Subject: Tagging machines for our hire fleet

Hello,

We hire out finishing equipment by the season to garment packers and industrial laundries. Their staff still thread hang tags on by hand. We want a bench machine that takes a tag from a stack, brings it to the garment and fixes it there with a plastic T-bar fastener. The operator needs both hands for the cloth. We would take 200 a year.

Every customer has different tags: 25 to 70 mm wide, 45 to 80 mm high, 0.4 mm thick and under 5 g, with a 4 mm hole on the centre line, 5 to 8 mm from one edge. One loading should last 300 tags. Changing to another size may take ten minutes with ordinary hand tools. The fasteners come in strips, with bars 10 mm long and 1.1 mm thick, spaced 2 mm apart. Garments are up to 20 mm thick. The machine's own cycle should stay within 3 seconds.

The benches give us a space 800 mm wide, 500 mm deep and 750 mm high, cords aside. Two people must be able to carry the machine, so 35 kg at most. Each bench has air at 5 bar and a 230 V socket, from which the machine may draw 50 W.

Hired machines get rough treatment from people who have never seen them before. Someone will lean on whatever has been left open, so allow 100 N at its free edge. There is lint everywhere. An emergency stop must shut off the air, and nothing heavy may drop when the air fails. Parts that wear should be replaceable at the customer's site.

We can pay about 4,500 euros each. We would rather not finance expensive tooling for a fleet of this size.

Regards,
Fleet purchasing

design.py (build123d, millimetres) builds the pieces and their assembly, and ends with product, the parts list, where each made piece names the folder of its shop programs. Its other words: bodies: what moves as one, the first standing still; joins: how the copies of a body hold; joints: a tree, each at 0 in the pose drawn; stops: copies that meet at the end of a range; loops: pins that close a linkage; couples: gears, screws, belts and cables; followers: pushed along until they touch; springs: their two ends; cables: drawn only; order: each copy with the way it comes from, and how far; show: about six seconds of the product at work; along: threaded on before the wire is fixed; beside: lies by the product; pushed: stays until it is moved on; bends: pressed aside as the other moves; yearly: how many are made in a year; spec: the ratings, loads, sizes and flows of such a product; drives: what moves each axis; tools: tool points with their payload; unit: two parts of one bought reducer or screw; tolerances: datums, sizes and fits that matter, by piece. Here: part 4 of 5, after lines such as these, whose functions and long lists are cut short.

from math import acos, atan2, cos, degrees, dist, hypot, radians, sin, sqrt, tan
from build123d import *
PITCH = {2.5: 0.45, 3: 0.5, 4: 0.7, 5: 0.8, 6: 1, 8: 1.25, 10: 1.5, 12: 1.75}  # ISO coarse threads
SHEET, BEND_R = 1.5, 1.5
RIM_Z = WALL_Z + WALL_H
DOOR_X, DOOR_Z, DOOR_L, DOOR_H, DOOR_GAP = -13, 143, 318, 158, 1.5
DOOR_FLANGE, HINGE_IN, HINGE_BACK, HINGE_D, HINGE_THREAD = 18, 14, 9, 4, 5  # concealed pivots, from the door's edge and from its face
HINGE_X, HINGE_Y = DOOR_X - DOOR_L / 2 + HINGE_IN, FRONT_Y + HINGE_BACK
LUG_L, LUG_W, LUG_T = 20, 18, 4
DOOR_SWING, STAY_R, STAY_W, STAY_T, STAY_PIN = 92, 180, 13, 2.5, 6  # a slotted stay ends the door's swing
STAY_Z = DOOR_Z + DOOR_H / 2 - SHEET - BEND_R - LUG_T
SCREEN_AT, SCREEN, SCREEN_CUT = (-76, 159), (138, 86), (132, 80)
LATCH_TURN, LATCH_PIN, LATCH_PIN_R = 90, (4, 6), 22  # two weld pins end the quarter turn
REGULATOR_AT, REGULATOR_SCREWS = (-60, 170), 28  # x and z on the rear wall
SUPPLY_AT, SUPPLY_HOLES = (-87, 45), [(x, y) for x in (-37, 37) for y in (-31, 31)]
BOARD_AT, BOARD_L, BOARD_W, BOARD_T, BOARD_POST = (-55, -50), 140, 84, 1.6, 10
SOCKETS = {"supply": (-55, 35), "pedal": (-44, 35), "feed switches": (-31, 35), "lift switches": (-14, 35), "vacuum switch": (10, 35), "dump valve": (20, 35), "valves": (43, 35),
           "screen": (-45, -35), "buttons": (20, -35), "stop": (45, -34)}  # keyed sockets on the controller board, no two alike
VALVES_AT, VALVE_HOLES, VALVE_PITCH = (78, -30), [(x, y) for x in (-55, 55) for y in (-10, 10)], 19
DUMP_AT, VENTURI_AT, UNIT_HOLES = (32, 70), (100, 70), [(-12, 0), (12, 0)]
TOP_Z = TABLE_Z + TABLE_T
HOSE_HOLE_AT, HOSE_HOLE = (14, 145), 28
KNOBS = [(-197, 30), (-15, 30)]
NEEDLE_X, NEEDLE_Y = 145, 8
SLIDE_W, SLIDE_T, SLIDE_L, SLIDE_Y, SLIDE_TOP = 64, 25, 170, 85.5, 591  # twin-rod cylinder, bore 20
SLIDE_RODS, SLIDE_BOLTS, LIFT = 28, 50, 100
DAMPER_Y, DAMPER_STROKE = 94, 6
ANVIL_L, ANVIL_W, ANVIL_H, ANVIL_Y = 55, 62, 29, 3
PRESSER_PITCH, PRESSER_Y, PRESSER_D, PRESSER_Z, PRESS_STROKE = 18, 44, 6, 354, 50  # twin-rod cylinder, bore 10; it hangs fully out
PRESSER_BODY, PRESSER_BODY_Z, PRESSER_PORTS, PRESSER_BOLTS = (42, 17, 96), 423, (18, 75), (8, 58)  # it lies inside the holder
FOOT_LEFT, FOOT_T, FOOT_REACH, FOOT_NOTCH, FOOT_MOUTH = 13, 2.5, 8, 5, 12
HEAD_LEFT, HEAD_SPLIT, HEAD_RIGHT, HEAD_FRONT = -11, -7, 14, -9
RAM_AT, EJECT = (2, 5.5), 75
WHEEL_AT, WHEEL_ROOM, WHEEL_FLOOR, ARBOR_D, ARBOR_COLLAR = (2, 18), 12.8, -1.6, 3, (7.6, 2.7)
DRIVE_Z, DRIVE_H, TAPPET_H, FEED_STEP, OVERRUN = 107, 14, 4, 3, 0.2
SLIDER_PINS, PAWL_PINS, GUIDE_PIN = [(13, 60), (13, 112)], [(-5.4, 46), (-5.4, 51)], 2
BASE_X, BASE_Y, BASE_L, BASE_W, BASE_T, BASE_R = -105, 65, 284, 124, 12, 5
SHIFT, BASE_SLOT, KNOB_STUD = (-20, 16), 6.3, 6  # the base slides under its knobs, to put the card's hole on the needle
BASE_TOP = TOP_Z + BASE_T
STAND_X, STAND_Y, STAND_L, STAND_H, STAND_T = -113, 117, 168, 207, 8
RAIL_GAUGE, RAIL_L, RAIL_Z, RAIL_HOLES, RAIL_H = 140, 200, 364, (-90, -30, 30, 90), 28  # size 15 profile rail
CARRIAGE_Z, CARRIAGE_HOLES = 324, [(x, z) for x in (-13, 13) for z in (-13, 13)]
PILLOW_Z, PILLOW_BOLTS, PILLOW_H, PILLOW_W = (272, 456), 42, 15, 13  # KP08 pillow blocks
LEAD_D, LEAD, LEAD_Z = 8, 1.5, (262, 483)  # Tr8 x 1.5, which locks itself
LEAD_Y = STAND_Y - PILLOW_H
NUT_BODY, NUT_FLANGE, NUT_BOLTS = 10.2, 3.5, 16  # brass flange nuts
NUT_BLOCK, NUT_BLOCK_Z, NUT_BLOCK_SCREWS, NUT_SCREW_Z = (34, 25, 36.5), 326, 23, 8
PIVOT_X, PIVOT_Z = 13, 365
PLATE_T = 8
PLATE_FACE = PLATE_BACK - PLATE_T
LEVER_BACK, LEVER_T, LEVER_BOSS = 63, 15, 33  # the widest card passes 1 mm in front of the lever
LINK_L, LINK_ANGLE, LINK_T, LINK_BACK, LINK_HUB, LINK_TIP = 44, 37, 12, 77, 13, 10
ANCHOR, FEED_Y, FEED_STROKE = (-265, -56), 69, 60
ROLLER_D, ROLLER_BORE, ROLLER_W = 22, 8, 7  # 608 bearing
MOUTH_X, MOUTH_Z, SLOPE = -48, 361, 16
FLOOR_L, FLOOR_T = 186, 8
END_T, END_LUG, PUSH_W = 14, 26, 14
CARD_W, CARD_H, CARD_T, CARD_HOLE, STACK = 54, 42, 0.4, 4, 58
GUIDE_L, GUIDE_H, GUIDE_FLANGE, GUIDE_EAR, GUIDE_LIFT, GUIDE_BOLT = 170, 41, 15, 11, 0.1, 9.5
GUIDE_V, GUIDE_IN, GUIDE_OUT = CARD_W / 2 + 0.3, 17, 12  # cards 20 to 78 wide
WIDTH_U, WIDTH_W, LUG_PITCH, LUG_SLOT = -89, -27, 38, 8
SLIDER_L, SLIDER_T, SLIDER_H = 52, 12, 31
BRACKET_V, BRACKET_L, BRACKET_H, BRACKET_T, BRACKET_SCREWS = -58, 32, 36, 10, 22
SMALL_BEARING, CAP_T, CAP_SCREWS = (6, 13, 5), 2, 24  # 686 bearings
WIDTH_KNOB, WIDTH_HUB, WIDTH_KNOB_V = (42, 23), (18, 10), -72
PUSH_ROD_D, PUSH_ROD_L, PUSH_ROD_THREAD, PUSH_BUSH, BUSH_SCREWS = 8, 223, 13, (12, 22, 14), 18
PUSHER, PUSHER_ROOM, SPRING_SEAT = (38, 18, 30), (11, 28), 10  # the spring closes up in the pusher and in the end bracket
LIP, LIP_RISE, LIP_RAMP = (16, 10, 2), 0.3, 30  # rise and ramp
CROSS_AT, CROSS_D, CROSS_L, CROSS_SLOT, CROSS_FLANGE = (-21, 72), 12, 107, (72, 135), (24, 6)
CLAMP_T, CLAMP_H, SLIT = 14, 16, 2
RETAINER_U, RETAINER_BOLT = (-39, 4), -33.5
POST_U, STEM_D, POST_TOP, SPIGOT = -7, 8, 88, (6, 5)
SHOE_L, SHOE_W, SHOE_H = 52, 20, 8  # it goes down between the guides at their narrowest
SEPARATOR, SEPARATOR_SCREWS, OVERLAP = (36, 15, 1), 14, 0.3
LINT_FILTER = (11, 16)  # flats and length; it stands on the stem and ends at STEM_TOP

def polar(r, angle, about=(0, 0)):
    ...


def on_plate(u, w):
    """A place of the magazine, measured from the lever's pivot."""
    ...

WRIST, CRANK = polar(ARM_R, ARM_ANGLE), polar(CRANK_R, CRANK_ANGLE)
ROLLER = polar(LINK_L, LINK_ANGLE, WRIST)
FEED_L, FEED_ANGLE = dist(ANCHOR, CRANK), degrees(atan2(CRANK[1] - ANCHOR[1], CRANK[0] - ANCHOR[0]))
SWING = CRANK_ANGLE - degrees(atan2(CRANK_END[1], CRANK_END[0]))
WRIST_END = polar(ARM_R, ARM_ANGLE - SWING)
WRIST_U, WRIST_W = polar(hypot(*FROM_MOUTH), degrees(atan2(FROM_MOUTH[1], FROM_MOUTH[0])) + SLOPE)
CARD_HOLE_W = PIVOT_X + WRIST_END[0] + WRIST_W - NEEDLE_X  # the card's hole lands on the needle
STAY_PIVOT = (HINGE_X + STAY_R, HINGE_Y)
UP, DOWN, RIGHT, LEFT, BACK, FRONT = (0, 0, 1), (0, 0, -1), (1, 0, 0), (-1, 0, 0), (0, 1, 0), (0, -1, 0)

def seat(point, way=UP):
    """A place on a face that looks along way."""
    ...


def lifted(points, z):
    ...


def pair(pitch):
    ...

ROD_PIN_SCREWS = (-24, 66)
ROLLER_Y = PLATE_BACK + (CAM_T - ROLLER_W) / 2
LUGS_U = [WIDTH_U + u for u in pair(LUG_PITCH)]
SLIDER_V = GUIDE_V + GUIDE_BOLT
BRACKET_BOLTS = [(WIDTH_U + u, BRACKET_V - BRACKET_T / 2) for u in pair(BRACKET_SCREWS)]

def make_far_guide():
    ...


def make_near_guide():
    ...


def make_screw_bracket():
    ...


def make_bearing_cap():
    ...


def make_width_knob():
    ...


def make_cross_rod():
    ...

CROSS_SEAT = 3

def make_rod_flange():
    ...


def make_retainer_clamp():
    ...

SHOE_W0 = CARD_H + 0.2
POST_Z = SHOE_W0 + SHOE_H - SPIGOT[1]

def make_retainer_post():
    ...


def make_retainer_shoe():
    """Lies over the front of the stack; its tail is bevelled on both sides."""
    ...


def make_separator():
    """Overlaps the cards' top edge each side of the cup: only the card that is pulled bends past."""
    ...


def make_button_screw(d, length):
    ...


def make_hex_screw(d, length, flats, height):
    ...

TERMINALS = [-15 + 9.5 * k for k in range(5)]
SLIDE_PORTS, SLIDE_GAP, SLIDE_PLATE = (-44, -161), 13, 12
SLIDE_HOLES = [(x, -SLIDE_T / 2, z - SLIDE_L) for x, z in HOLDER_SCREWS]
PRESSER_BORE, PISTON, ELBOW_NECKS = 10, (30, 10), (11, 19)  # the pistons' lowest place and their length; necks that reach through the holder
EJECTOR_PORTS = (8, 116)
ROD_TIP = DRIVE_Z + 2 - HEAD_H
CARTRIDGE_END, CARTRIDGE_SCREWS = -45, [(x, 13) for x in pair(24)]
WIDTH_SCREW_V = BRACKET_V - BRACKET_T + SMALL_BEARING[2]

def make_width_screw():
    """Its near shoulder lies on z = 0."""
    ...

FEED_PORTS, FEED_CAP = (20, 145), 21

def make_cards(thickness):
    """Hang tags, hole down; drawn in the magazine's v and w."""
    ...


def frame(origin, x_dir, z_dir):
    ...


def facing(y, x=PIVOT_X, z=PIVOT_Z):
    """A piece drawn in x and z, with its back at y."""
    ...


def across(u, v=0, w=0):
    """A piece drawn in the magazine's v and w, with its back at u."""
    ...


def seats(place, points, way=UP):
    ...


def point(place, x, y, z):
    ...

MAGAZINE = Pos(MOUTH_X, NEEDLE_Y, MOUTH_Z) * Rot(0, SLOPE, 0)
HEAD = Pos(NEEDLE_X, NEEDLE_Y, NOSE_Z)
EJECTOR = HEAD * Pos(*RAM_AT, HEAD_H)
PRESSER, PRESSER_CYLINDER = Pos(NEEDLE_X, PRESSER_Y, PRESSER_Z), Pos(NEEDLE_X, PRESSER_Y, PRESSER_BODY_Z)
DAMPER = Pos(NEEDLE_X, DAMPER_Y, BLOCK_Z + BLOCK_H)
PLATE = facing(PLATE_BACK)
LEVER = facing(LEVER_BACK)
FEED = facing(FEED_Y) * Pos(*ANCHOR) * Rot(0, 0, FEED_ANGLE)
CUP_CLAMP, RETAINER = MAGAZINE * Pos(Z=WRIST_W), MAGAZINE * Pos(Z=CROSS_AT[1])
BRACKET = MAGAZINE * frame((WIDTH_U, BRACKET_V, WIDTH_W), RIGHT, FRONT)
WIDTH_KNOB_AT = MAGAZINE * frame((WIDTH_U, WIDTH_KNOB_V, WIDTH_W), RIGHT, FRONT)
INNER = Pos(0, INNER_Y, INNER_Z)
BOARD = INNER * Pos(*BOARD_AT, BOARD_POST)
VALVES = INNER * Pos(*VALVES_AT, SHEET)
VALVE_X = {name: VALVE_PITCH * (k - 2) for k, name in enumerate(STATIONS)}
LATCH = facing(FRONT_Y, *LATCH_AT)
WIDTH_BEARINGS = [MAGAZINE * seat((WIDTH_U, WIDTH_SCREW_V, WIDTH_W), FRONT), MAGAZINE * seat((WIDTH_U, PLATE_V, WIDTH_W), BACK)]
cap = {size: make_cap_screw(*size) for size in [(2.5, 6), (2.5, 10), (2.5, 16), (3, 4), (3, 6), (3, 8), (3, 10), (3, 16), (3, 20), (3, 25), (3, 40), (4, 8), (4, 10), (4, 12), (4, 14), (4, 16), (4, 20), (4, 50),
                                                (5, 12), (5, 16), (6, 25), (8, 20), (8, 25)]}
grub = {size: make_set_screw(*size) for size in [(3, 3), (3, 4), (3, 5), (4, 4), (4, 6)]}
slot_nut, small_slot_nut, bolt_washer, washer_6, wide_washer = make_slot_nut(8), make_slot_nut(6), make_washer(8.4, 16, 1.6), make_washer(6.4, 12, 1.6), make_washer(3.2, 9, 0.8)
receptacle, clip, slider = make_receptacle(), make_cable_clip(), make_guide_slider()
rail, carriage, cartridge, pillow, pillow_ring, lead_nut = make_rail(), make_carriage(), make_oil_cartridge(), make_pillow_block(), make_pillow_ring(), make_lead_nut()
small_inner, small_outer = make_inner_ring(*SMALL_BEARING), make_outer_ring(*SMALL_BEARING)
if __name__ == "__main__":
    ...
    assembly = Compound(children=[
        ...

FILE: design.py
        *[across(LIP[2], v, -FLOOR_T / 2) * cap[3, 8] for v in pair(LIP[0] / 2)],  # Lip screw
        MAGAZINE * Pos(0, -GUIDE_V, GUIDE_LIFT) * make_near_guide(),  # Near guide-1
        MAGAZINE * Pos(0, GUIDE_V, GUIDE_LIFT) * make_far_guide(),  # Far guide-1
        *[MAGAZINE * Pos(u, v, GUIDE_LIFT + SHEET) * cap[4, 10] for v in pair(2 * SLIDER_V) for u in LUGS_U],  # Guide screw
        *[MAGAZINE * Pos(WIDTH_U, v) * slider for v in pair(2 * SLIDER_V)],  # Guide slider
        MAGAZINE * frame((WIDTH_U, SLIDER_T / 2 - SLIDER_V, WIDTH_W), RIGHT, BACK) * lead_nut,  # Right-hand nut-1
        MAGAZINE * frame((WIDTH_U, SLIDER_V - SLIDER_T / 2, WIDTH_W), RIGHT, FRONT) * lead_nut,  # Left-hand nut-1
        *[MAGAZINE * seat((WIDTH_U + u, side * (SLIDER_V + SLIDER_T / 2), WIDTH_W), (0, side, 0)) * cap[3, 16] for side in (-1, 1) for u in pair(NUT_BOLTS)],  # Width nut screw
        MAGAZINE * frame((WIDTH_U, WIDTH_SCREW_V, WIDTH_W), RIGHT, BACK) * make_width_screw(),  # Width screw-1
        *[p * small_outer for p in WIDTH_BEARINGS],  # Width bearing outer
        *[p * small_inner for p in WIDTH_BEARINGS],  # Width bearing inner
        BRACKET * make_screw_bracket(),  # Screw bracket-1
        *[p * cap[4, 16] for p in seats(MAGAZINE, lifted(BRACKET_BOLTS, 0))],  # Bracket screw
        BRACKET * Pos(Z=BRACKET_T) * make_bearing_cap(),  # Bearing cap-1
        *[BRACKET * Pos(0, y, BRACKET_T + CAP_T) * make_button_screw(3, 8) for y in pair(CAP_SCREWS)],  # Cap screw
        WIDTH_KNOB_AT * make_width_knob(),  # Width knob-1
        WIDTH_KNOB_AT * seat((0, -SMALL_BEARING[0] / 2 - 5.5, WIDTH_HUB[1] / 2), FRONT) * grub[4, 6],  # Width knob screw-1
        facing(PLATE_FACE) * Pos(*on_plate(*CROSS_AT)) * make_rod_flange(),  # Rod flange-1
        facing(PLATE_FACE - CROSS_SEAT) * Pos(*on_plate(*CROSS_AT)) * make_cross_rod(),  # Cross rod-1
        PLATE * Pos(*on_plate(*CROSS_AT), -1.6) * washer_6,  # Cross rod washer-1
        PLATE * seat((*on_plate(*CROSS_AT), -1.6), DOWN) * make_hex_screw(6, 20, 10, 4),  # Cross rod screw-1
        RETAINER * make_retainer_clamp(),  # Retainer clamp-1
        RETAINER * Pos(RETAINER_BOLT, 0, CLAMP_H / 2 - 3) * cap[4, 12],  # Retainer clamp screw-1
        RETAINER * seat((POST_U, -STEM_D / 2 - 4, 0), FRONT) * grub[4, 4],  # Post set screw-1
        MAGAZINE * Pos(POST_U, 0, POST_Z) * make_retainer_post(),  # Retainer post-1
        MAGAZINE * Pos(Z=SHOE_W0) * make_retainer_shoe(),  # Retainer shoe-1
        across(0) * make_separator(),  # Separator-1
        *[across(SEPARATOR[2], v, SHOE_W0 + SHOE_H / 2) * cap[3, 6] for v in pair(SEPARATOR_SCREWS)],  # Separator screw
        across(-CARD_T) * make_cards(STACK - CARD_T),  # Card stack-1
        across(0) * make_cards(CARD_T),  # Card-1
    ])


# ---------------------------------------------------------------- Product
def copies(name, last, first=1):
    return [f"{name}-{k}" for k in range(first, last + 1)]


def one(*names):
    return [f"{name}-1" for name in names]


def thread(d, pitch, start, way, length, male=False):
    return {"male": male, "d": d, "pitch": pitch, "from": list(start), "to": [s + w * length for s, w in zip(start, way)]}


def unit(name, finish, grams, material="steel", threads=(), **more):
    return {"bought": name, "finish": finish, "material": material, "grams": grams, **({"threads": list(threads)} if threads else {}), **more}


def put(names, way=None, travel=60, **more):
    return {"put": [names] if isinstance(names, str) else names, **({"from": list(way), "travel": travel} if way else {}), **more}


def led(names, *moves):
    return {"put": [names] if isinstance(names, str) else names, "path": [list(m) for m in moves]}


def group(name, *steps):
    return {"group": name, "steps": list(steps)}


def cable(d, finish, *through):
    """Points of (body, place) or (body, place, direction); without one, the cable runs from the point before toward the next."""
    spots, out = [Vector(*p[1]) for p in through], []
    for k, p in enumerate(through):
        legs = [(spots[n + 1] - spots[n]).normalized() for n in (k - 1, k) if 0 <= n < len(spots) - 1]
        way = Vector(*p[2]) if len(p) > 2 else legs[0] + legs[-1]
        out.append([p[0], [round(c, 2) for c in p[1]], [round(c, 3) for c in way.normalized()]])
    return {"d": d, "finish": finish, "through": out}


AL, STAINLESS, TURNING_STAINLESS = "aluminium 6061-T6", "stainless steel 304", "stainless steel 303"
MADE = [
    ("steel DC01", "white paint", ["Cabinet wall", "Cabinet bottom", "Door", "Door stop"]),
    ("mild steel S235", "white paint", ["Cabinet rim", "Hinge lug", "Stay post"]),
    ("mild steel S235", "zinc steel", ["Latch tongue", "Door stay"]),
    ("galvanised steel DX51D", "zinc steel", ["Inner plate"]),
    ("FR4", "green", ["Controller board"]),
    ("aluminium 6063-T6", "aluminium", ["Column"]),
    (AL, "aluminium", ["Back plate", "Gusset", "Top plate", "Stop block", "Anvil", "Head holder", "Feeder base", "Upright", "Nut block", "Height knob", "Side plate", "Pivot block", "Pivot spacer", "Wrist spacer",
                       "Cup clamp", "Cylinder post", "Magazine floor", "Floor rib", "End bracket", "Guide slider", "Screw bracket", "Width knob", "Stack pusher", "Rod flange", "Retainer clamp", "Retainer shoe"]),
    (AL, "#ee8a42 anodised aluminium", ["Lever", "Follower link"]),
    (AL, "#08a4e4 anodised aluminium", ["Head body", "Head cover"]),
    (STAINLESS, "stainless steel", ["Table", "Presser foot", "Near guide", "Far guide", "Card lip", "Separator", "Bearing cap", "Pusher spring", "Slider spring", "Cup stem"]),
    (TURNING_STAINLESS, "stainless steel", ["Crank handle", "Pivot shaft", "Pivot sleeve", "Rod pin", "Wrist shaft", "Wrist sleeve", "Wrist collar", "Roller pin", "Cup holder", "Pusher rod", "Cross rod", "Retainer post"]),
    ("steel C45", "nickel", ["Cam plate"]),
    ("phosphor bronze", "bronze", ["Wheel arbor", "Pin guide"]),
    ("tool steel O1", "blackened steel", ["Drive block", "Ratchet", "Feed wheel"]),
    ("stainless spring steel 301", "stainless steel", ["Feed slider", "Check pawl"]),
]
# Screws on the arm, in the head and at the door's pivots go in with medium thread locker; the needle's lock screw has a nylon patch.
STANDARD = {
    "ISO4762 M2.5x6": ["Cover screw"], "ISO4762 M2.5x10": ["Pin guide screw"], "ISO4762 M2.5x16": ["Bush screw"],
    "ISO4762 M3x4": ["Supply screw"], "ISO4762 M3x6": ["Board screw", "Separator screw"], "ISO4762 M3x8": ["Inlet screw", "Rod pin screw", "Lip screw"],
    "ISO4762 M3x10": ["Screen screw"], "ISO4762 M3x16": ["Width nut screw"], "ISO4762 M3x20": ["Presser screw"], "ISO4762 M3x25": ["Cartridge screw"], "ISO4762 M3x40": ["Height nut screw"], "ISO4762 M4x8": ["Regulator screw", "Inner plate screw", "Valve screw", "Roller screw"],
    "ISO4762 M4x10": ["Stem clamp screw", "Guide screw"], "ISO4762 M4x12": ["Pillow block screw", "Shaft clamp screw", "Retainer clamp screw", "Head screw"], "ISO4762 M4x14": ["Upright screw", "Cam screw"],
    "ISO4762 M4x16": ["Rail screw", "Pivot block screw", "Bracket screw"], "ISO4762 M4x20": ["End screw"], "ISO4762 M4x50": ["Holder screw"],
    "ISO4762 M5x12": ["Lift screw"], "ISO4762 M5x16": ["Anvil screw"], "ISO4017 M6x20": ["Cross rod screw"], "ISO4762 M6x25": ["Block bolt"], "ISO4762 M8x20": ["Plate bolt"], "ISO4762 M8x25": ["Column bolt"],
    "ISO10642 M3x12": ["Top plate screw"], "ISO10642 M3x20": ["Foot screw"], "ISO10642 M4x8": ["Table screw"], "ISO10642 M4x12": ["Carriage screw"], "ISO10642 M4x16": ["Nut block screw", "Rib screw", "Floor screw"],
    "ISO10642 M5x16": ["Gusset top screw"], "ISO10642 M6x20": ["Gusset back screw"], "ISO7380 M3x8": ["Cap screw"], "ISO7380 M6x10": ["Pivot screw"],
    "ISO4026 M3x3": ["Ring set screw"], "ISO4026 M3x4": ["Collar set screw"], "ISO4026 M3x5": ["Rod set screw", "Pin set screw", "Needle lock screw"],
    "ISO4026 M4x4": ["Post set screw", "Link set screw"], "ISO4026 M4x6": ["Height knob screw", "Width knob screw", "Rod pin set screw"],
    "ISO4032 M3": ["Inlet nut", "Presser nut"], "ISO4032 M4": ["Earth nut"], "ISO4032 M10": ["Foot nut"], "ISO4035 M6": ["Latch nut", "Rod end nut"], "ISO4035 M8x1": ["Shock absorber nut"],
    "ISO7089 M6": ["Pivot washer", "Cross rod washer"], "ISO7089 M8": ["Plate washer"], "NYLON M6": ["Latch washer"], "DIN137 M6": ["Latch wave washer"],
    "ISO2338 1x5": ["Clocking pin"], "ISO2338 2x8": ["Guide pin"], "ISO2338 3x10": ["Head dowel", "Pivot dowel"], "ISO2338 3x24": ["Cross pin"],
    "STANDOFF M3x10": ["Board standoff"], "STANDOFF M4x10": ["Plate standoff"], "STUD M4x10": ["Earth stud"], "CLINCH M6": ["Table nut"],
    "BEARING 6800": ["Arm bearing outer", "Arm bearing inner"], "BEARING 608": ["Roller outer", "Roller inner"], "BEARING 686": ["Width bearing outer", "Width bearing inner"],
}
FOOT, HMI, STOP = "levelling foot M10 x 40, base 52", "4.3 inch touchscreen 24 V 3 W, RS-485, 138 x 86", "emergency stop button 16 mm, 30 mm head, twist release, 2 NC, 3 A"
BANK = "valve bank of five solenoid valves G1/8, 24 V DC 3 W: four 5/2 and one 3/2, pilot check valve on station 2, throttles on stations 2 and 4"
LIFTER, PRESSING = "twin-rod air cylinder 20 x 100 with two reed switches, 314 N at 5 bar", "twin-rod air cylinder 10 x 50 with one reed switch, 78 N at 5 bar"
EJECTING, FEEDING = "round air cylinder 10 x 75, 39 N at 5 bar", "round air cylinder 16 x 60, long rod, with end cushioning and two reed switches, 100 N at 5 bar"
CARRIAGE, PILLOW = "ball carriage for profile rail 15, 11.4 kN", "pillow block KP08, bore 8"
LIFTING, TWIN = "lead screw Tr8 x 1.5, 221 long, with brass flange nut", "twin lead screw Tr8 x 1.5, right and left hand, with two brass flange nuts"
CUP, ABSORBER = "bellows suction cup 16 mm, 2.5 folds, silicone, M5 male, 6 N", "shock absorber M8 x 1, stroke 6, 2 J, spring return"
SUPPLY = "enclosed power supply 24 V 50 W, 2.2 A, 99 x 82 x 30, 85-264 V AC, with terminal cover"
THROTTLE = unit("one-way flow control elbow M5, 4 mm tube", "black plastic", 8, "brass and PBT", [thread(5, 0.8, (0, 0, 0), DOWN, 4, True)])
ELBOW = unit("push-in elbow M5, 4 mm tube", "nickel", 4, "brass", [thread(5, 0.8, (0, 0, 0), DOWN, 4, True)])
NUT_THREADS = [thread(LEAD_D, LEAD, (0, 0, NUT_FLANGE), DOWN, 13.5), *[thread(3, 0.5, (x, 0, 0), UP, NUT_FLANGE) for x in pair(NUT_BOLTS)]]
UNDER = [thread(4, 0.7, (x, y, 0), UP, 8) for x, y in UNIT_HOLES]
UNITS = {
    "Foot base": unit(FOOT, "black rubber", 45, "rubber"), "Foot stud": unit(FOOT, "zinc steel", 26, threads=[thread(10, 1.5, (0, 0, 30), UP, 28, True)]),
    "Foot weld nut": unit("hexagon weld nut DIN 929 M10", "white paint", 10, threads=[thread(10, 1.5, (0, 0, 0), UP, 8)]), "Latch stop pin": unit("weld pin 4 x 6, ISO 13918", "white paint", 0.6),
    "Hinge screw": unit("socket screw M5 x 9 with pilot point 4 x 5", "stainless steel", 3, threads=[thread(HINGE_THREAD, 0.8, (0, 0, 0), DOWN, LUG_T, True)]),
    "Hinge bush": unit("polymer flange bearing, bore 4, 5.5 x 4, flange 9.5", "dark grey plastic", 0.12, "filled pa6 with solid lubricant"),
    "Stay screw": unit("shoulder screw 6 x 3, M5", "stainless steel", 4, threads=[thread(HINGE_THREAD, 0.8, (0, 0, 0), DOWN, LUG_T, True)]),
    "Hole plug": unit("blanking plug for a 16 mm hole, head 20", "black plastic", 1, "PA6"),
    "Cylinder pivot screw": unit("shoulder screw 6 x 16, M5", "stainless steel", 7, threads=[thread(5, 0.8, (0, 0, 0), DOWN, 8, True)]),
    "Touchscreen": unit(HMI, "#5a5a5c plastic", 240, "ABS", [thread(3, 0.5, (side * (SCREEN_CUT[0] / 2 - 0.3), 0, -10), (-side, 0, 0), 7) for side in (-1, 1)]),
    "Touchscreen glass": unit(HMI, "#38383a plastic", 10, "glass"), "Screen clamp": unit("panel clamp for a touchscreen", "black plastic", 2, "PA6"),
    "Door knob": unit("star knob 32, M6x12 stud, DIN 6336", "black plastic", 9, "PA6"), "Door knob stud": unit("star knob 32, M6x12 stud, DIN 6336", "zinc steel", 6, threads=[thread(6, 1, (0, 0, 0), DOWN, 12, True)]),
    "Clamp knob": unit("star knob 32, M6x25 stud, DIN 6336", "black plastic", 9, "PA6"), "Clamp knob stud": unit("star knob 32, M6x25 stud, DIN 6336", "zinc steel", 9, threads=[thread(6, 1, (0, 0, 0), DOWN, 25, True)]),
    "Pusher knob": unit("star knob 38, M8 threaded bush", "black plastic", 18, "PA6", [thread(8, 1.25, (0, 0, 0), UP, 10)]),
    "Knob washer": unit("large washer 6.4 x 30 x 3", "stainless steel", 16), "Roller washer": unit("large washer DIN 9021 M4", "stainless steel", 0.8),
    "Rod pin washer": unit("large washer DIN 9021 M3", "stainless steel", 0.3),
    "Earth tag": unit("ring terminal M4, 1.5 mm2", "tin", 1, "copper"), "Earth toothed washer": unit("toothed lock washer DIN 6798 A 4.3", "zinc steel", 0.1),
    "Mains switch": unit("round rocker switch, hole 20, two poles, on-off, 6 A 250 V", "black plastic", 5, "PA6"),
    "Push button": unit("panel push button 16 mm, momentary, flush, 3 A", "stainless steel", 16, threads=[thread(16, 1, (0, 0, 0), DOWN, 15, True)]),
    "Stop button": unit(STOP, "yellow plastic", 14, "PA6", [thread(16, 1, (0, 0, 0), DOWN, 14, True)]), "Stop button head": unit(STOP, "red plastic", 8, "PA6"),
    "Panel nut": unit("panel nut M16 x 1", "nickel", 3, "brass", [thread(16, 1, (0, 0, 0), UP, 3)]),
    "Mains inlet": unit("IEC C14 inlet with fuse T2A, 250 V", "black plastic", 15, "PA6"),
    "Cord socket": unit("C13 end of a mains cord 3 x 0.75, 250 V 10 A", "black plastic", 30, "PVC"), "Mains plug": unit("earthed mains plug CEE 7/7, 250 V 16 A", "black plastic", 45, "PVC"),
    "Pedal socket": unit("circular connector GX12, 3 pins, socket and plug", "nickel", 7, "zinc", [thread(12, 1, (0, 0, 0), DOWN, 12, True)]), "Pedal plug": unit("circular connector GX12, 3 pins, socket and plug", "nickel", 12, "zinc"),
    "Pedal socket nut": unit("panel nut M12 x 1", "nickel", 2, "brass", [thread(12, 1, (0, 0, 0), UP, 3)]), "Pedal": unit("foot switch, momentary, changeover, 10 A 250 V, 132 x 170, guard", "black plastic", 540, "ABS"),
    "Filter regulator": unit("filter-regulator G1/4 with shut-off cock and gauge, set to 5 bar", "aluminium", 330, "aluminium", [thread(4, 0.7, (x, 0, 0), BACK, 9) for x in pair(REGULATOR_SCREWS)]),
    "Air line bush": unit("push-in cable bush 14", "black plastic", 1, "PA6"), "Hose bush": unit("push-in cable bush 28", "black plastic", 2, "PA6"),
    "Power supply": unit(SUPPLY, "aluminium", 230, "aluminium", [thread(3, 0.5, (x, y, 0), UP, 3) for x, y in SUPPLY_HOLES]), "Terminal cover": unit(SUPPLY, "clear", 2, "polycarbonate"),
    "Flat receptacle": unit("insulated flat receptacle 4.8 x 0.8, crimped", "red plastic", 0.8, "brass in PA6"), "Cable clip": unit("self-adhesive cable clip 19 x 19, for 7 mm", "white plastic", 1, "PA6"),
    "Valve manifold": unit(BANK, "aluminium", 345, "aluminium", [thread(4, 0.7, (x, y, 0), UP, 8) for x, y in VALVE_HOLES]), "Valve": unit(BANK, "aluminium", 80, "aluminium"), "Valve coil": unit(BANK, "black plastic", 55, "PA6 over copper"),
    "Dump valve": unit("soft-start and dump solenoid valve 3/2, G1/8, 24 V DC 3 W, closed at rest, with silencer", "aluminium", 160, "aluminium", UNDER),
    "Vacuum generator": unit("venturi vacuum generator, nozzle 1.0, with silencer and vacuum switch 24 V", "aluminium", 90, "aluminium", UNDER),
    "Column cap": unit("end cap for profile 80 x 80", "black plastic", 20, "PA6"),
    "Plate slot nut": unit("T-slot nut for profile, slot 8, M8", "zinc steel", 12, threads=[thread(8, 1.25, (0, 0, 1.2), DOWN, 7.6)]),
    "Block slot nut": unit("T-slot nut for profile, slot 8, M6", "zinc steel", 13, threads=[thread(6, 1, (0, 0, 1.2), DOWN, 7.6)]),
    "Shock absorber": unit(ABSORBER, "blackened steel", 14, threads=[thread(8, 1, (0, 0, 8), DOWN, 45, True)]), "Shock absorber plunger": unit(ABSORBER, "blackened steel", 2),
    "Lift cylinder body": unit(LIFTER, "aluminium", 520, "aluminium", [*[thread(4, 0.7, p, BACK, 9) for p in SLIDE_HOLES], *[thread(5, 0.8, (-SLIDE_W / 2, 0, z), RIGHT, 5) for z in SLIDE_PORTS],
                                                                                                                   thread(5, 0.8, (SLIDE_W / 2, 0, SLIDE_PORTS[0]), LEFT, 5)]),
    "Lift cylinder rods": unit(LIFTER, "chrome", 270, threads=[thread(5, 0.8, (x, 0, SLIDE_GAP + SLIDE_PLATE), DOWN, 9) for x in pair(SLIDE_BOLTS)]), "Lift switch": unit(LIFTER, "black plastic", 2, "PBT"),
    "Presser cylinder": unit(PRESSING, "aluminium", 135, "aluminium", [thread(5, 0.8, (-PRESSER_BODY[0] / 2, 0, z), RIGHT, 5) for z in PRESSER_PORTS]),
    "Presser cylinder rods": unit(PRESSING, "chrome", 60), "Presser switch": unit(PRESSING, "black plastic", 2, "PBT"),
    **{name: unit(f"extended push-in elbow M5, neck {neck}, 4 mm tube", "nickel", 7, "brass", ELBOW["threads"]) for name, neck in zip(("Lower presser elbow", "Upper presser elbow"), ELBOW_NECKS)},
    "Ejector cylinder": unit(EJECTING, "stainless steel", 36, threads=[thread(8, 1, (0, 0, 0), DOWN, 8, True), *[thread(5, 0.8, (0, -7, z), BACK, 4.5) for z in EJECTOR_PORTS]]),
    "Ejector rod": unit(EJECTING, "chrome", 14, threads=[thread(4, 0.7, (0, 0, ROD_TIP), UP, 15, True)]),
    "Feed cylinder": unit(FEEDING, "stainless steel", 110, threads=[thread(5, 0.8, (x, FEED_CAP / 2 - 1, 0), FRONT, 4.5) for x in FEED_PORTS]),
    "Feed rod": unit(FEEDING, "chrome", 42, threads=[thread(6, 1, (FEED_L - 18, 0, 0), LEFT, 18, True)]), "Feed switch": unit(FEEDING, "black plastic", 3, "PBT"),
    "Ejector throttle": THROTTLE, "Feed throttle": THROTTLE, "Lift elbow": ELBOW, "Stem elbow": ELBOW,
    "Hand valve": unit("push-button bleed valve M5, self-closing, with 0.3 mm restrictor", "nickel", 6, "brass", [thread(5, 0.8, (0, 0, 0), DOWN, 4, True)]),
    "Lint filter": unit("inline vacuum filter M5, male to female, with gauze that can be cleaned", "nickel", 10, "brass", [thread(5, 0.8, (0, 0, 0), DOWN, 4, True), thread(5, 0.8, (0, 0, LINT_FILTER[1]), DOWN, 5)]),
    "Rod end": unit("cylinder rod eye M6, bore 6, lined", "zinc steel", 25, threads=[thread(6, 1, (-30, 0, 0), RIGHT, 13)]),
    "Pusher bush": unit("flanged linear plain bush, bore 8, aluminium with a polymer liner", "aluminium", 14, "acetal in aluminium", [thread(2.5, 0.45, (v, 0, 0), DOWN, 7) for v in pair(BUSH_SCREWS)]),
    "Wheel axle": unit("hardened dowel pin 1.5 m6 x 10, steel, ISO 8734", "ground steel", 0.14, "bearing steel"),
    "Ejector pin": unit("hardened and ground pin 1.2 x 89", "ground steel", 0.8, "tool steel"), "Needle": unit("hollow slotted tagging needle 2.1 mm, long, with collar and cutting edge", "stainless steel", 1, "hardened steel"),
    "Rail": unit("profile rail 15, 200 long", "ground steel", 290, "bearing steel"), "Oil cartridge": unit("oil cartridge for a ball carriage 15", "black plastic", 15, "POM"),
    "Carriage": unit(CARRIAGE, "ground steel", 170, "bearing steel", [thread(4, 0.7, (x, y, RAIL_H), DOWN, 5) for x, y in CARRIAGE_HOLES] + [thread(3, 0.5, (x, -19.7, z), BACK, 6) for x, z in CARTRIDGE_SCREWS]),
    "Pillow block": unit(PILLOW, "zinc", 34, "zinc"), "Pillow block ring": unit(PILLOW, "blackened steel", 8, "bearing steel", [thread(3, 0.5, (0, -6.5, PILLOW_W / 2 + 2), BACK, 2.5)]),
    "Height screw": unit(LIFTING, "stainless steel", 70, threads=[thread(LEAD_D, LEAD, (0, 0, 22), UP, 165, True)]), "Height nut": unit(LIFTING, "brass", 12, "brass", NUT_THREADS),
    "Width screw": unit(TWIN, "stainless steel", 52, threads=[thread(LEAD_D, LEAD, (0, 0, 1), UP, 60, True), thread(LEAD_D, LEAD, (0, 0, 65), UP, 70, True)]),  # the far thread and its nut are left-handed
    "Right-hand nut": unit(TWIN, "brass", 12, "brass", NUT_THREADS), "Left-hand nut": unit(TWIN, "brass", 12, "brass", NUT_THREADS),
    "Cup fitting": unit(CUP, "nickel", 2.2, "brass", [thread(5, 0.8, (0, 0, 0), DOWN, 4.5, True)]), "Suction cup": unit(CUP, "translucent white", 1, "silicone rubber", flexible=True),
    "Card stack": unit("stack of hang tags 54 x 42", "#f6e6c8 paint", 100, "card", prop=True), "Card": unit("hang tag 54 x 42 x 0.4", "#ffd000 paint", 0.7, "card", prop=True, flexible=True),
}
pieces = {name: {"folder": name.lower().replace(" ", "_"), "material": material, "finish": finish} for material, finish, names in MADE for name in names}
pieces |= {name: {"bought": size, **({"finish": "stainless steel"} if size.startswith(("ISO4762", "ISO4017", "ISO7380", "ISO10642")) else {})} for size, names in STANDARD.items() for name in names} | UNITS
pieces["Shock absorber nut"]["finish"] = "blackened steel"
for name in ("Table nut", "Earth stud"):  # the kind that is made for stainless sheet
    pieces[name] |= {"material": "hardened stainless steel", "finish": "stainless steel"}
pieces["Check pawl"]["flexible"] = pieces["Feed slider"]["flexible"] = True
pieces["Pusher rod"]["threads"] = [thread(PUSH_ROD_D, PITCH[PUSH_ROD_D], (0, 0, z), way, PUSH_ROD_THREAD, True) for z, way in ((0, UP), (PUSH_ROD_L, DOWN))]
pieces["Stack pusher"]["threads"] = [thread(PUSH_ROD_D, PITCH[PUSH_ROD_D], (0, 0, PUSH_W), LEFT, PUSHER[0] - PUSHER_ROOM[1])]

bodies = {
    "frame": [],
    "door": one("Door", "Touchscreen", "Touchscreen glass", "Stay screw") + [c for name in ("Screen clamp", "Screen screw", "Hinge bush", "Latch stop pin") for c in copies(name, 2)]
    + ["Earth stud-2", "Earth tag-2", "Earth toothed washer-2", "Earth nut-2", "Hinge lug-3"],
    "stay": one("Door stay"),
    "latch": one("Door knob", "Door knob stud", "Latch washer", "Latch wave washer", "Latch tongue", "Latch nut"),
    "head": one("Lift cylinder body", "Head holder", "Head body", "Head cover", "Check pawl", "Slider spring", "Wheel axle", "Pin guide", "Pin guide screw", "Needle", "Needle lock screw", "Ejector cylinder",
                "Presser cylinder", "Presser switch", "Hand valve", "Lower presser elbow", "Upper presser elbow")
    + copies("Holder screw", 6) + copies("Cover screw", 5) + copies("Guide pin", 4) + copies("Presser screw", 4) + [c for name in ("Lift switch", "Lift elbow", "Head screw", "Head dowel", "Ejector throttle") for c in copies(name, 2)],
    "presser": one("Presser cylinder rods", "Presser foot") + copies("Foot screw", 2) + copies("Presser nut", 2),
    "ejector": one("Ejector rod", "Rod set screw", "Drive block", "Ejector pin", "Pin set screw"),
    "feed slider": one("Feed slider"),
    "feed wheel": one("Wheel arbor", "Ratchet", "Feed wheel", "Clocking pin"),
    "plunger": one("Shock absorber plunger"),
    "stand": one("Feeder base", "Upright") + copies("Upright screw", 4) + copies("Rail", 2) + copies("Rail screw", 8) + copies("Pillow block", 2) + copies("Pillow block screw", 4),
    "height screw": one("Height screw", "Height knob", "Height knob screw", "Crank handle") + copies("Pillow block ring", 2) + copies("Ring set screw", 2),
    "carrier": one("Side plate", "Cam plate", "Pivot block", "Pivot spacer", "Nut block", "Height nut", "Cylinder post", "Cylinder pivot screw", "Magazine floor", "Floor rib", "End bracket", "Pusher bush", "Pusher spring", "Card lip",
                   "Screw bracket", "Bearing cap")
    + copies("Carriage screw", 8) + copies("Cartridge screw", 4) + copies("Cam screw", 4) + copies("Floor screw", 4) + copies("Pivot block screw", 3)
    + [c for name in ("Carriage", "Oil cartridge", "Height nut screw", "Nut block screw", "Pivot dowel", "Arm bearing outer", "Rib screw", "End screw", "Bush screw", "Lip screw", "Width bearing outer", "Bracket screw", "Cap screw")
       for c in copies(name, 2)],
    "feed cylinder": one("Feed cylinder") + copies("Feed switch", 2) + copies("Feed throttle", 2),
    "feed rod": one("Feed rod", "Rod end", "Rod end nut"),
    "lever": one("Lever", "Pivot shaft", "Pivot sleeve", "Pivot washer", "Pivot screw", "Wrist spacer", "Rod pin", "Rod pin washer", "Rod pin screw") + copies("Rod pin set screw", 2) + copies("Arm bearing inner", 2) + copies("Arm bearing outer", 4, 3),
    "wrist": one("Wrist shaft", "Wrist sleeve", "Follower link", "Cross pin", "Wrist collar", "Collar set screw", "Roller pin", "Link set screw", "Roller inner", "Roller washer", "Roller screw", "Cup clamp", "Shaft clamp screw",
                 "Stem clamp screw", "Cup stem", "Lint filter", "Stem elbow", "Cup holder", "Cup fitting", "Suction cup") + copies("Arm bearing inner", 4, 3),
    "roller": one("Roller outer"),
    "width screw": one("Width screw", "Width knob", "Width knob screw") + copies("Width bearing inner", 2),
    "near guide": one("Near guide", "Guide slider", "Right-hand nut") + copies("Guide screw", 2) + copies("Width nut screw", 2),
    "far guide": one("Far guide", "Left-hand nut") + ["Guide slider-2"] + copies("Guide screw", 4, 3) + copies("Width nut screw", 4, 3),
    "pusher": one("Stack pusher", "Pusher rod", "Pusher knob"),
    "retainer": one("Rod flange", "Cross rod", "Cross rod washer", "Cross rod screw", "Retainer clamp", "Retainer clamp screw", "Post set screw", "Retainer post", "Retainer shoe", "Separator") + copies("Separator screw", 2),
    "stack": one("Card stack"),
    "card": one("Card"),
}

DOWNHILL, UPHILL = (cos(radians(SLOPE)), 0, -sin(radians(SLOPE))), (-cos(radians(SLOPE)), 0, sin(radians(SLOPE)))
OVER, BENEATH = (sin(radians(SLOPE)), 0, cos(radians(SLOPE))), (-sin(radians(SLOPE)), 0, -cos(radians(SLOPE)))
HEIGHT_RANGE = (BASE_TOP - CARRIAGE_Z - CARTRIDGE_END, PILLOW_Z[1] - PILLOW_W / 2 - NUT_BLOCK_Z - NUT_BLOCK[2] - NUT_FLANGE)
PUSHER_RANGE, RETAINER_RANGE = FLOOR_L - STACK - PUSHER[0], CROSS_SLOT[1] - CROSS_SLOT[0]
WORK_HEIGHT = -18  # the needle is through card and goods before the raised foot touches the card
STACK_OUT = {"retainer": RETAINER_RANGE, "cards": CARD_H + 5, "presser": PRESS_STROKE, "feed": FEED_STROKE}
CARD_LEVEL = PIVOT_Z + WORK_HEIGHT + WRIST_END[1] - WRIST_U
CARD_RUN, FOOT_GAP = CARD_LEVEL - CARD_T - TOP_Z - ANVIL_H, PRESSER_Z - FOOT_T + PRESS_STROKE - CARD_LEVEL  # down the needle to the anvil; from the raised foot to the card
THREADED = {"height knob": 360 * WORK_HEIGHT / LEAD, "presser": PRESS_STROKE, "feed": FEED_STROKE, "lift": FOOT_GAP}
PRESSED = PRESS_STROKE + LIFT - FOOT_GAP - CARD_RUN  # the presser's place when it holds the card on the anvil


def upright(x, z):
    """A direction in the plane of the side plate."""
    return x, 0, z


def joint(name, kind, on, moves, at, axis, span_=None, **more):
    return {"name": name, "type": kind, "on": on, "moves": moves, "at": list(at), "axis": list(axis), **({"range": list(span_)} if span_ else {}), **more}

joints = [
    joint("feeder position", "slide", "frame", "stand", (BASE_X, KNOBS[0][1], TOP_Z), RIGHT, SHIFT, holds_by=["Knob washer-1", "Feeder base-1"]),
    joint("height knob", "hinge", "stand", "height screw", (STAND_X, LEAD_Y, PILLOW_Z[0]), DOWN, [360 * h / LEAD for h in HEIGHT_RANGE]),
    joint("height", "slide", "stand", "carrier", (STAND_X, LEAD_Y, CARRIAGE_Z), UP, HEIGHT_RANGE),
    joint("swing", "hinge", "carrier", "lever", point(PLATE, 0, 0, PLATE_T + 8), BACK, (0, SWING)),
    joint("cylinder pivot", "hinge", "carrier", "feed cylinder", point(FEED, 0, 0, 0), BACK),
    joint("feed", "slide", "feed cylinder", "feed rod", point(FEED, 150, 0, 0), upright(*polar(-1, FEED_ANGLE)), (0, FEED_STROKE)),
    joint("wrist", "hinge", "lever", "wrist", point(LEVER, *WRIST, LEVER_BOSS / 2), FRONT),
    joint("roller", "hinge", "wrist", "roller", point(facing(ROLLER_Y), *ROLLER, -ROLLER_W / 2), BACK),
    joint("width knob", "hinge", "carrier", "width screw", point(MAGAZINE, WIDTH_U, 0, WIDTH_W), BACK, (-360 * GUIDE_IN / LEAD, 360 * GUIDE_OUT / LEAD), after=STACK_OUT),
    joint("near guide", "slide", "carrier", "near guide", point(MAGAZINE, WIDTH_U, -SLIDER_V, -FLOOR_T / 2), FRONT, (-GUIDE_IN, GUIDE_OUT)),
    joint("far guide", "slide", "carrier", "far guide", point(MAGAZINE, WIDTH_U, SLIDER_V, -FLOOR_T / 2), BACK, (-GUIDE_IN, GUIDE_OUT)),
    joint("pusher", "slide", "carrier", "pusher", point(MAGAZINE, -FLOOR_L, 0, PUSH_W), UPHILL, (-STACK, PUSHER_RANGE), after=STACK_OUT),
    joint("retainer", "slide", "carrier", "retainer", point(PLATE, *on_plate(*CROSS_AT), PLATE_T / 2), OVER, (0, RETAINER_RANGE), holds_by=["Rod flange-1", "Side plate-1"]),  # cards 42 to 105 high; for 36 to 42, post and stem slide in their clamps
    joint("cards", "slide", "carrier", "stack", point(MAGAZINE, -STACK / 2, 0, CARD_H / 2), OVER, (0, CARD_H + 5), comes_out=True, holds_by="hand", after={"retainer": RETAINER_RANGE}),
    joint("card", "slide", "wrist", "card", point(MAGAZINE, 0, 0, CARD_HOLE_W), UPHILL, (0, CARD_RUN), holds_by=["Suction cup-1", "Card-1"], after=THREADED),  # the cup holds it until the needle is through its hole; it then slides down the needle
    joint("lift", "slide", "frame", "head", (NEEDLE_X, SLIDE_Y, SLIDE_TOP), DOWN, (0, LIFT), after={"presser": PRESS_STROKE}),
    joint("presser", "slide", "head", "presser", point(PRESSER_CYLINDER, 0, 0, PISTON[0]), UP, (0, PRESS_STROKE)),
    joint("eject", "slide", "head", "ejector", point(EJECTOR, 0, 0, 0), DOWN, (0, EJECT)),
    joint("feed slider", "slide", "head", "feed slider", point(HEAD, HEAD_SPLIT, *SLIDER_PINS[0]), DOWN, (-OVERRUN, FEED_STEP + OVERRUN)),
    joint("strip feed", "hinge", "head", "feed wheel", point(HEAD, WHEEL_FLOOR, *WHEEL_AT), RIGHT),
    joint("shock absorber", "slide", "frame", "plunger", point(DAMPER, 0, 0, 0), DOWN, (0, DAMPER_STROKE)),
    joint("door", "hinge", "frame", "door", (HINGE_X, HINGE_Y, DOOR_Z), DOWN, (0, DOOR_SWING), after={"latch": LATCH_TURN}),
    joint("stay", "hinge", "door", "stay", (*STAY_PIVOT, STAY_Z - 1.5), UP),
    joint("latch", "hinge", "door", "latch", point(LATCH, 0, 0, 0), FRONT, (0, LATCH_TURN), holds_by=["Latch wave washer-1", "Door-1"]),
]

INTO_CABINET, EARTH_STACK = (0, 0, 300), ("Earth toothed washer", "Earth tag", "Earth nut")
order = [
    put("Cabinet bottom-1"), put(copies("Foot weld nut", 4), UP, 20), put("Cabinet wall-1", UP, 20), led(copies("Hinge lug", 2) + ["Door stop-1"], (0, 60, 0), INTO_CABINET),
    group("rim", put("Cabinet rim-1"), put("Stay post-1", DOWN, 20)), put("@rim", UP, 40),
    put(copies("Plate standoff", 4) + ["Earth stud-1", "Earth stud-3"], DOWN, 20), *[put([f"{name}-1", f"{name}-3"], UP, 220) for name in EARTH_STACK],
    *[step for k in range(1, 5) for step in (group(f"foot {k}", put([f"Foot base-{k}", f"Foot stud-{k}"]), put(f"Foot nut-{k}", UP, 40)), put(f"@foot {k}", DOWN, 30))],
    put(one("Mains switch", "Stop button", "Stop button head") + copies("Push button", 2), FRONT), led(copies("Panel nut", 3), (0, 60, 0), (-90, 0, 0), INTO_CABINET),
    put("Mains inlet-1", LEFT), put(copies("Inlet screw", 2), LEFT, 20), led(copies("Inlet nut", 2), (60, 0, 0), INTO_CABINET),
    put(one("Pedal socket", "Pedal plug", "Filter regulator", "Air line bush"), BACK), led(["Pedal socket nut-1", *copies("Regulator screw", 2)], (0, -60, 0), INTO_CABINET),
    led(copies("Flat receptacle", 3), (30, 0, 0), INTO_CABINET), led(copies("Flat receptacle", 7, 4), (0, 60, 0), (-90, 0, 0), INTO_CABINET),
    led(copies("Cable clip", 2), (0, -60, 0), INTO_CABINET), led("Cable clip-3", (-120, 0, 0), INTO_CABINET),
    group("inner plate", put("Inner plate-1"), put(copies("Board standoff", 6), DOWN, 20), put(one("Power supply", "Terminal cover", "Dump valve", "Vacuum generator"), UP, 20),
          put(["Valve manifold-1", *copies("Valve", 5), *copies("Valve coil", 5)], UP, 70), put(copies("Supply screw", 4) + copies("Valve screw", 8), DOWN, 20), put("Controller board-1", UP), put(copies("Board screw", 6), UP, 70)),
    led("@inner plate", (0, 0, 48), (0, -330, 0)), put(copies("Inner plate screw", 4), UP, 220),
    group("door", put("Door-1"), put(["Hinge lug-3", *copies("Latch stop pin", 2)], BACK, 30), put(["Hinge bush-1", "Earth stud-2"], DOWN, 20), put("Hinge bush-2", UP, 20),
          *[led(f"{name}-2", (0, 0, 15), (0, 40, 0)) for name in EARTH_STACK], put(one("Touchscreen", "Touchscreen glass"), FRONT),
          put(copies("Screen clamp", 2), BACK), led("Screen screw-1", (-15, 0, 0), (0, 50, 0)), led("Screen screw-2", (15, 0, 0), (0, 50, 0)), put("Door stay-1", DOWN, 10), put("Stay screw-1", DOWN, 20)),
    put("@door", FRONT, 300), put("Hinge screw-1", DOWN, 40), put("Hinge screw-2", UP, 40), put("Stay screw-2", DOWN, 200),
    put("Latch washer-1", FRONT, 20), put(one("Door knob", "Door knob stud"), FRONT, 30), *[led(c, (0, 60, 0), (-60, 0, 0), INTO_CABINET) for c in one("Latch wave washer", "Latch tongue", "Latch nut")],

    group("table", put("Table-1"), put(copies("Table nut", 2), DOWN, 20), put(["Hose bush-1", "Earth stud-4", "Anvil-1"], UP, 20), *[put(f"{name}-4", DOWN, 20) for name in EARTH_STACK], put(copies("Anvil screw", 2), DOWN, 40)),
    put("@table", UP, 40), put(copies("Table screw", 6), UP, 20), put("Column-1", UP, 20), put(copies("Column bolt", 4), DOWN, 240), put(copies("Hole plug", 2), DOWN, 20),
    put(copies("Block slot nut", 2), UP, 380), put("Stop block-1", FRONT, 30), put(copies("Block bolt", 2), FRONT), put(one("Shock absorber", "Shock absorber plunger"), UP), put("Shock absorber nut-1", UP, 30),
    group("back plate", put("Back plate-1"), put("Gusset-1", FRONT, 20), put(copies("Gusset back screw", 2), BACK, 30)),
    put(copies("Plate slot nut", 4), UP, 260), put("@back plate", FRONT, 20), put(copies("Plate washer", 4), FRONT, 20), put(copies("Plate bolt", 4), FRONT, 30), put("Column cap-1", UP, 20),
    put("Top plate-1", UP, 40), put(copies("Top plate screw", 2) + copies("Gusset top screw", 2), UP, 40),
    group("tagging head", put("Head body-1"), put([*copies("Guide pin", 4), "Wheel axle-1"], LEFT, 20),
          group("wheel", put("Wheel arbor-1"), put("Clocking pin-1", LEFT, 20), put("Feed wheel-1", RIGHT, 20), put("Ratchet-1", LEFT, 20)), put("@wheel", LEFT, 20),
          group("drive", put("Drive block-1"), put("Ejector pin-1", DOWN, 20), put("Pin set screw-1", LEFT, 20), put("Pin guide-1", DOWN, 20)), put("@drive", LEFT, 30), put("Pin guide screw-1", LEFT, 20),
          put(one("Ejector cylinder", "Ejector rod"), UP, 40), put("Rod set screw-1", LEFT, 20), put(one("Feed slider", "Check pawl"), LEFT, 20), put("Slider spring-1", LEFT, 20),
          put("Head cover-1", LEFT, 20), put(copies("Cover screw", 5), LEFT, 20), put("Needle-1", DOWN, 20), put("Needle lock screw-1", LEFT, 20), put(copies("Ejector throttle", 2), FRONT, 20)),
    group("presser", put(one("Presser cylinder", "Presser cylinder rods", "Presser switch")), put("Presser foot-1", DOWN, 10), put(copies("Foot screw", 2), DOWN, 30), put(copies("Presser nut", 2), UP, 20)),
    group("holder", put("Head holder-1"), put(copies("Head dowel", 2), FRONT, 20), put("@tagging head", FRONT, 40), put(copies("Head screw", 2), BACK),
          put("@presser", BACK, 80), put(copies("Presser screw", 4), BACK), put(one("Lower presser elbow", "Upper presser elbow"), LEFT, 30)),
    group("lift", put([*one("Lift cylinder body", "Lift cylinder rods"), *copies("Lift switch", 2)]), put(copies("Lift elbow", 2), LEFT, 20), put("Hand valve-1", RIGHT, 20), put("@holder", FRONT, 20), put(copies("Holder screw", 6), FRONT, 90)),
    put("@lift", FRONT, 100), put(copies("Lift screw", 2), UP, 50),

    group("stand", put("Feeder base-1"), put("Upright-1", UP, 20), put(copies("Upright screw", 4), DOWN, 30), put(copies("Rail", 2), FRONT, 20), put(copies("Rail screw", 8), FRONT, 30),
          *[step for k in (1, 2) for step in (group(f"carriage {k}", put(f"Carriage-{k}"), put(f"Oil cartridge-{k}", DOWN, 10), put(copies("Cartridge screw", 2 * k, 2 * k - 1), DOWN, 40)), put(f"@carriage {k}", UP, 200))],
          group("height screw", put(one("Height screw", "Height nut")), put("Nut block-1", DOWN, 90), put(copies("Height nut screw", 2), DOWN, 90), put(one("Pillow block", "Pillow block ring"), DOWN, 30),
                put(["Pillow block-2", "Pillow block ring-2"], UP, 40), put(copies("Ring set screw", 2), FRONT, 20),
                group("height knob", put("Height knob-1"), put("Crank handle-1", UP, 20)), put("@height knob", UP, 30), put("Height knob screw-1", BACK, 20)),
          put("@height screw", FRONT, 130), put(copies("Pillow block screw", 4), FRONT, 130)),
    group("arm", put("Lever-1"), put(["Arm bearing outer-3", "Arm bearing inner-3"], FRONT, 40), put(one("Wrist spacer", "Wrist sleeve"), FRONT, 40), put(["Arm bearing outer-4", "Arm bearing inner-4"], FRONT, 20),
          put("Pivot shaft-1", FRONT), put("Rod pin-1", BACK, 30), *[put(f"Rod pin set screw-{k}", upright(*polar(1, a)), 20) for k, a in enumerate(ROD_PIN_SCREWS, 1)],
          group("pivot block", put("Pivot block-1"), put(["Arm bearing outer-2", "Arm bearing inner-2"], BACK, 30), put(one("Pivot spacer", "Pivot sleeve"), BACK, 30), put(one("Arm bearing outer", "Arm bearing inner"), BACK, 20), put(copies("Pivot dowel", 2), BACK, 20)),
          put("@pivot block", BACK, 30), put("Pivot washer-1", BACK, 20), put("Pivot screw-1", BACK, 20),
          group("link", put("Follower link-1"), put("Wrist shaft-1", FRONT, 30), put("Cross pin-1", upright(*polar(1, LINK_ANGLE + 90)), 30), put("Roller pin-1", BACK, 30), put("Link set screw-1", upright(*polar(1, LINK_ANGLE - 90)), 20),
                put(one("Roller outer", "Roller inner"), BACK, 20), put("Roller washer-1", BACK, 10), put("Roller screw-1", BACK, 20)),
          put("@link", BACK, 120), put("Wrist collar-1", FRONT), put("Collar set screw-1", RIGHT, 70),
          group("feed cylinder", put([*one("Feed cylinder", "Feed rod"), *copies("Feed switch", 2)]), *[put(c, upright(*polar(1, FEED_ANGLE)), 30) for c in one("Rod end nut", "Rod end")],
                put(copies("Feed throttle", 2), upright(*polar(1, FEED_ANGLE + 90)), 20)),
          put("@feed cylinder", BACK, 50), put("Rod pin washer-1", BACK, 40), put("Rod pin screw-1", BACK, 40)),
    group("magazine", put("Magazine floor-1"), put("Floor rib-1", BENEATH, 20), put(copies("Rib screw", 2), OVER, 30), put("Card lip-1", DOWNHILL, 10), put(copies("Lip screw", 2), DOWNHILL, 20),
          group("width screw", put(one("Width screw", "Right-hand nut", "Left-hand nut")), put("Guide slider-1", FRONT, 80), put("Guide slider-2", BACK), put(copies("Width nut screw", 2), FRONT, 80), put(copies("Width nut screw", 4, 3), BACK),
                put("Screw bracket-1", FRONT), put(one("Width bearing outer", "Width bearing inner"), FRONT, 40), put("Bearing cap-1", FRONT, 40), put(copies("Cap screw", 2), FRONT, 40), put("Width knob-1", FRONT, 30),
                put("Width knob screw-1", BENEATH, 30)),
          put("@width screw", BENEATH), put(copies("Bracket screw", 2), OVER, 30), put(one("Near guide", "Far guide"), OVER, 20), put(copies("Guide screw", 4), OVER),
          group("pusher", put("End bracket-1"), put("Pusher bush-1", UPHILL, 30), put(copies("Bush screw", 2), DOWNHILL, 30), put("Pusher rod-1", UPHILL, 160), put("Pusher spring-1", DOWNHILL, 150), put("Stack pusher-1", DOWNHILL, 40), put("Pusher knob-1", UPHILL, 20)),
          put("@pusher", OVER), put(copies("End screw", 2), UPHILL, 100)),
    group("side plate", put("Side plate-1"), put("Cam plate-1", BACK, 20), put(copies("Cam screw", 4), BACK, 20), put(["Width bearing outer-2", "Width bearing inner-2"], FRONT, 20),
          put("@magazine", FRONT, 30), put(copies("Floor screw", 4), BACK, 30), put("Card stack-1", OVER), put("Card-1", OVER),
          group("cross rod", put("Rod flange-1"), put("Cross rod-1", FRONT, 20)), put("@cross rod", FRONT, 30), put("Cross rod washer-1", BACK, 20), put("Cross rod screw-1", BACK, 30),
          group("retainer", put("Retainer shoe-1"), put("Retainer post-1", OVER, 20), put("Separator-1", DOWNHILL, 10), put(copies("Separator screw", 2), DOWNHILL, 20), put("Retainer clamp-1", OVER, 40),
                put("Post set screw-1", FRONT, 20), put("Retainer clamp screw-1", OVER, 30)),
          put("@retainer", FRONT, 100)),
    group("feeder", put("@stand"), put("@side plate", FRONT, 100), put(copies("Carriage screw", 8) + copies("Nut block screw", 2), FRONT, 170),
          put("Cylinder post-1", FRONT, 30), put("@arm", FRONT, 190), put(copies("Pivot block screw", 3), BACK), put("Cylinder pivot screw-1", FRONT),
          group("cup", put("Cup holder-1"), put("Cup stem-1", OVER, 20), put(one("Cup fitting", "Suction cup"), UPHILL, 20), put("Cup clamp-1", OVER), put("Stem clamp screw-1", FRONT, 20),
                put("Shaft clamp screw-1", OVER, 30), put("Lint filter-1", OVER, 20), put("Stem elbow-1", OVER, 20)),
          put("@cup", FRONT, 100)),
    put("@feeder", UP, 420), led("Knob washer-1", (0, 0, 10), (0, -120, 0)), led("Knob washer-2", (0, 0, 10), (0, -120, 0)),
    led(one("Clamp knob", "Clamp knob stud"), (0, 0, 28), (0, -140, 0)), led(["Clamp knob-2", "Clamp knob stud-2"], (0, 0, 28), (0, -140, 0)),
    put("Cord socket-1", LEFT), put(one("Mains plug", "Pedal"), BACK),
]

joins = [
    *[[c, "Cabinet wall-1", "weld"] for c in one("Cabinet bottom", "Cabinet rim", "Door stop") + copies("Hinge lug", 2)],
    *[[c, "Cabinet bottom-1", "weld"] for c in copies("Foot weld nut", 4)], *[[c, "Door-1", "weld"] for c in ["Hinge lug-3", *copies("Latch stop pin", 2)]],
    ["Stay post-1", "Cabinet rim-1", "weld"], *[[c, "Cabinet wall-1", "glue"] for c in copies("Cable clip", 3)], *[[c, "Door-1", "press"] for c in copies("Hinge bush", 2)],
    *[[c, "Cabinet bottom-1", "press"] for c in copies("Plate standoff", 4) + ["Earth stud-1", "Earth stud-3"]], ["Earth stud-2", "Door-1", "press"], ["Earth stud-4", "Table-1", "press"],
    ["Cord socket-1", "Mains inlet-1", "press"], *[[c, "Mains inlet-1", "press"] for c in copies("Flat receptacle", 3)],
    *[[c, "Mains switch-1", "press"] for c in copies("Flat receptacle", 7, 4)],  # these eight are plugs, held by their contact springs
    *[[c, "Inner plate-1", "press"] for c in copies("Board standoff", 6)], *[[c, "Table-1", "press"] for c in copies("Table nut", 2) + ["Hose bush-1"]],
    ["Air line bush-1", "Cabinet wall-1", "press"], ["Mains switch-1", "Cabinet wall-1", "snap"], *[[c, "Cabinet bottom-1", "snap"] for c in copies("Hole plug", 2)], ["Column cap-1", "Column-1", "press"],
    *[[c, "Head holder-1", "press"] for c in copies("Head dowel", 2)], *[[c, "Head body-1", "press"] for c in copies("Guide pin", 4)],
    *[[c, "Check pawl-1", "press"] for c in copies("Guide pin", 4, 3)], *[["Wheel arbor-1", c, "press"] for c in one("Ratchet", "Feed wheel")],
    ["Clocking pin-1", "Wheel arbor-1", "glue"], ["Wheel axle-1", "Head body-1", "glue"],  # retaining compound
    ["Crank handle-1", "Height knob-1", "press"], *[[c, "Pivot block-1", "press"] for c in copies("Arm bearing outer", 2) + copies("Pivot dowel", 2)],
    *[[c, "Lever-1", "press"] for c in copies("Arm bearing outer", 4, 3) + ["Pivot shaft-1"]],
    ["Cross pin-1", "Wrist shaft-1", "press"], ["Cross pin-1", "Follower link-1", "press"], ["Roller inner-1", "Roller pin-1", "press"],  # dowels are m6 in H7, drawn size on size
    ["Cup clamp-1", "Wrist shaft-1", "clamp"], ["Cup clamp-1", "Cup stem-1", "clamp"], ["Cup stem-1", "Cup holder-1", "press"],
    ["Width bearing outer-1", "Screw bracket-1", "press"], ["Width bearing outer-2", "Side plate-1", "press"], *[[c, "Width screw-1", "press"] for c in copies("Width bearing inner", 2)],
    ["Retainer clamp-1", "Cross rod-1", "clamp"], ["Retainer post-1", "Retainer shoe-1", "press"],
]


def stops(name, low, high):
    """The two pairs of pieces that meet at the ends of a joint's range."""
    ends = next(j["range"] for j in joints if j["name"] == name)
    return [{"joint": name, "at": at, "between": between} for at, between in zip(ends, (low, high)) if between]


# ---- Tubes and wires
def from_frame(*points):
    return [("frame", p) for p in points]


def beside(points, shift):
    """The way of one tube in a bundle."""
    return [(body, tuple(a + b for a, b in zip(p, shift)), *way) for body, p, *way in points]


def socket(name, shift=0):
    return "frame", point(BOARD, SOCKETS[name][0] + shift, SOCKETS[name][1], BOARD_T + 6), DOWN


def terminal(k):
    """On the power supply: +24 V, 0 V, earth, neutral, live."""
    return "frame", point(INNER, SUPPLY_AT[0] - 45, SUPPLY_AT[1] + TERMINALS[k], SHEET + 17.5), RIGHT


def outlet(station, side):
    return "frame", point(VALVES, VALVE_X[station], side * 9.5, 61), DOWN


def through_table(r, angle):
    x, y = polar(r, angle, HOSE_HOLE_AT)
    return [("frame", (x, y, TOP_Z + 2), DOWN), ("frame", (x, y, RIM_Z - 6), DOWN)]


def tube_way(k):
    """The tubes stand in a ring in the hose bush, round the leads."""
    return through_table(8.5, 36 * k)


def from_wrap(k):
    """The tubes of the tall wrap spread out under its end."""
    return [("frame", (*polar(5, 36 * k, WRAP_END[:2]), WRAP_END[2] + 12), DOWN), *tube_way(k)]


def lead_way(k):
    return through_table(3, 72 * k)


def leaving(body, place, x, y, z, way):
    return body, point(place, x, y, z), tuple((place * Pos(*way)).position - place.position)
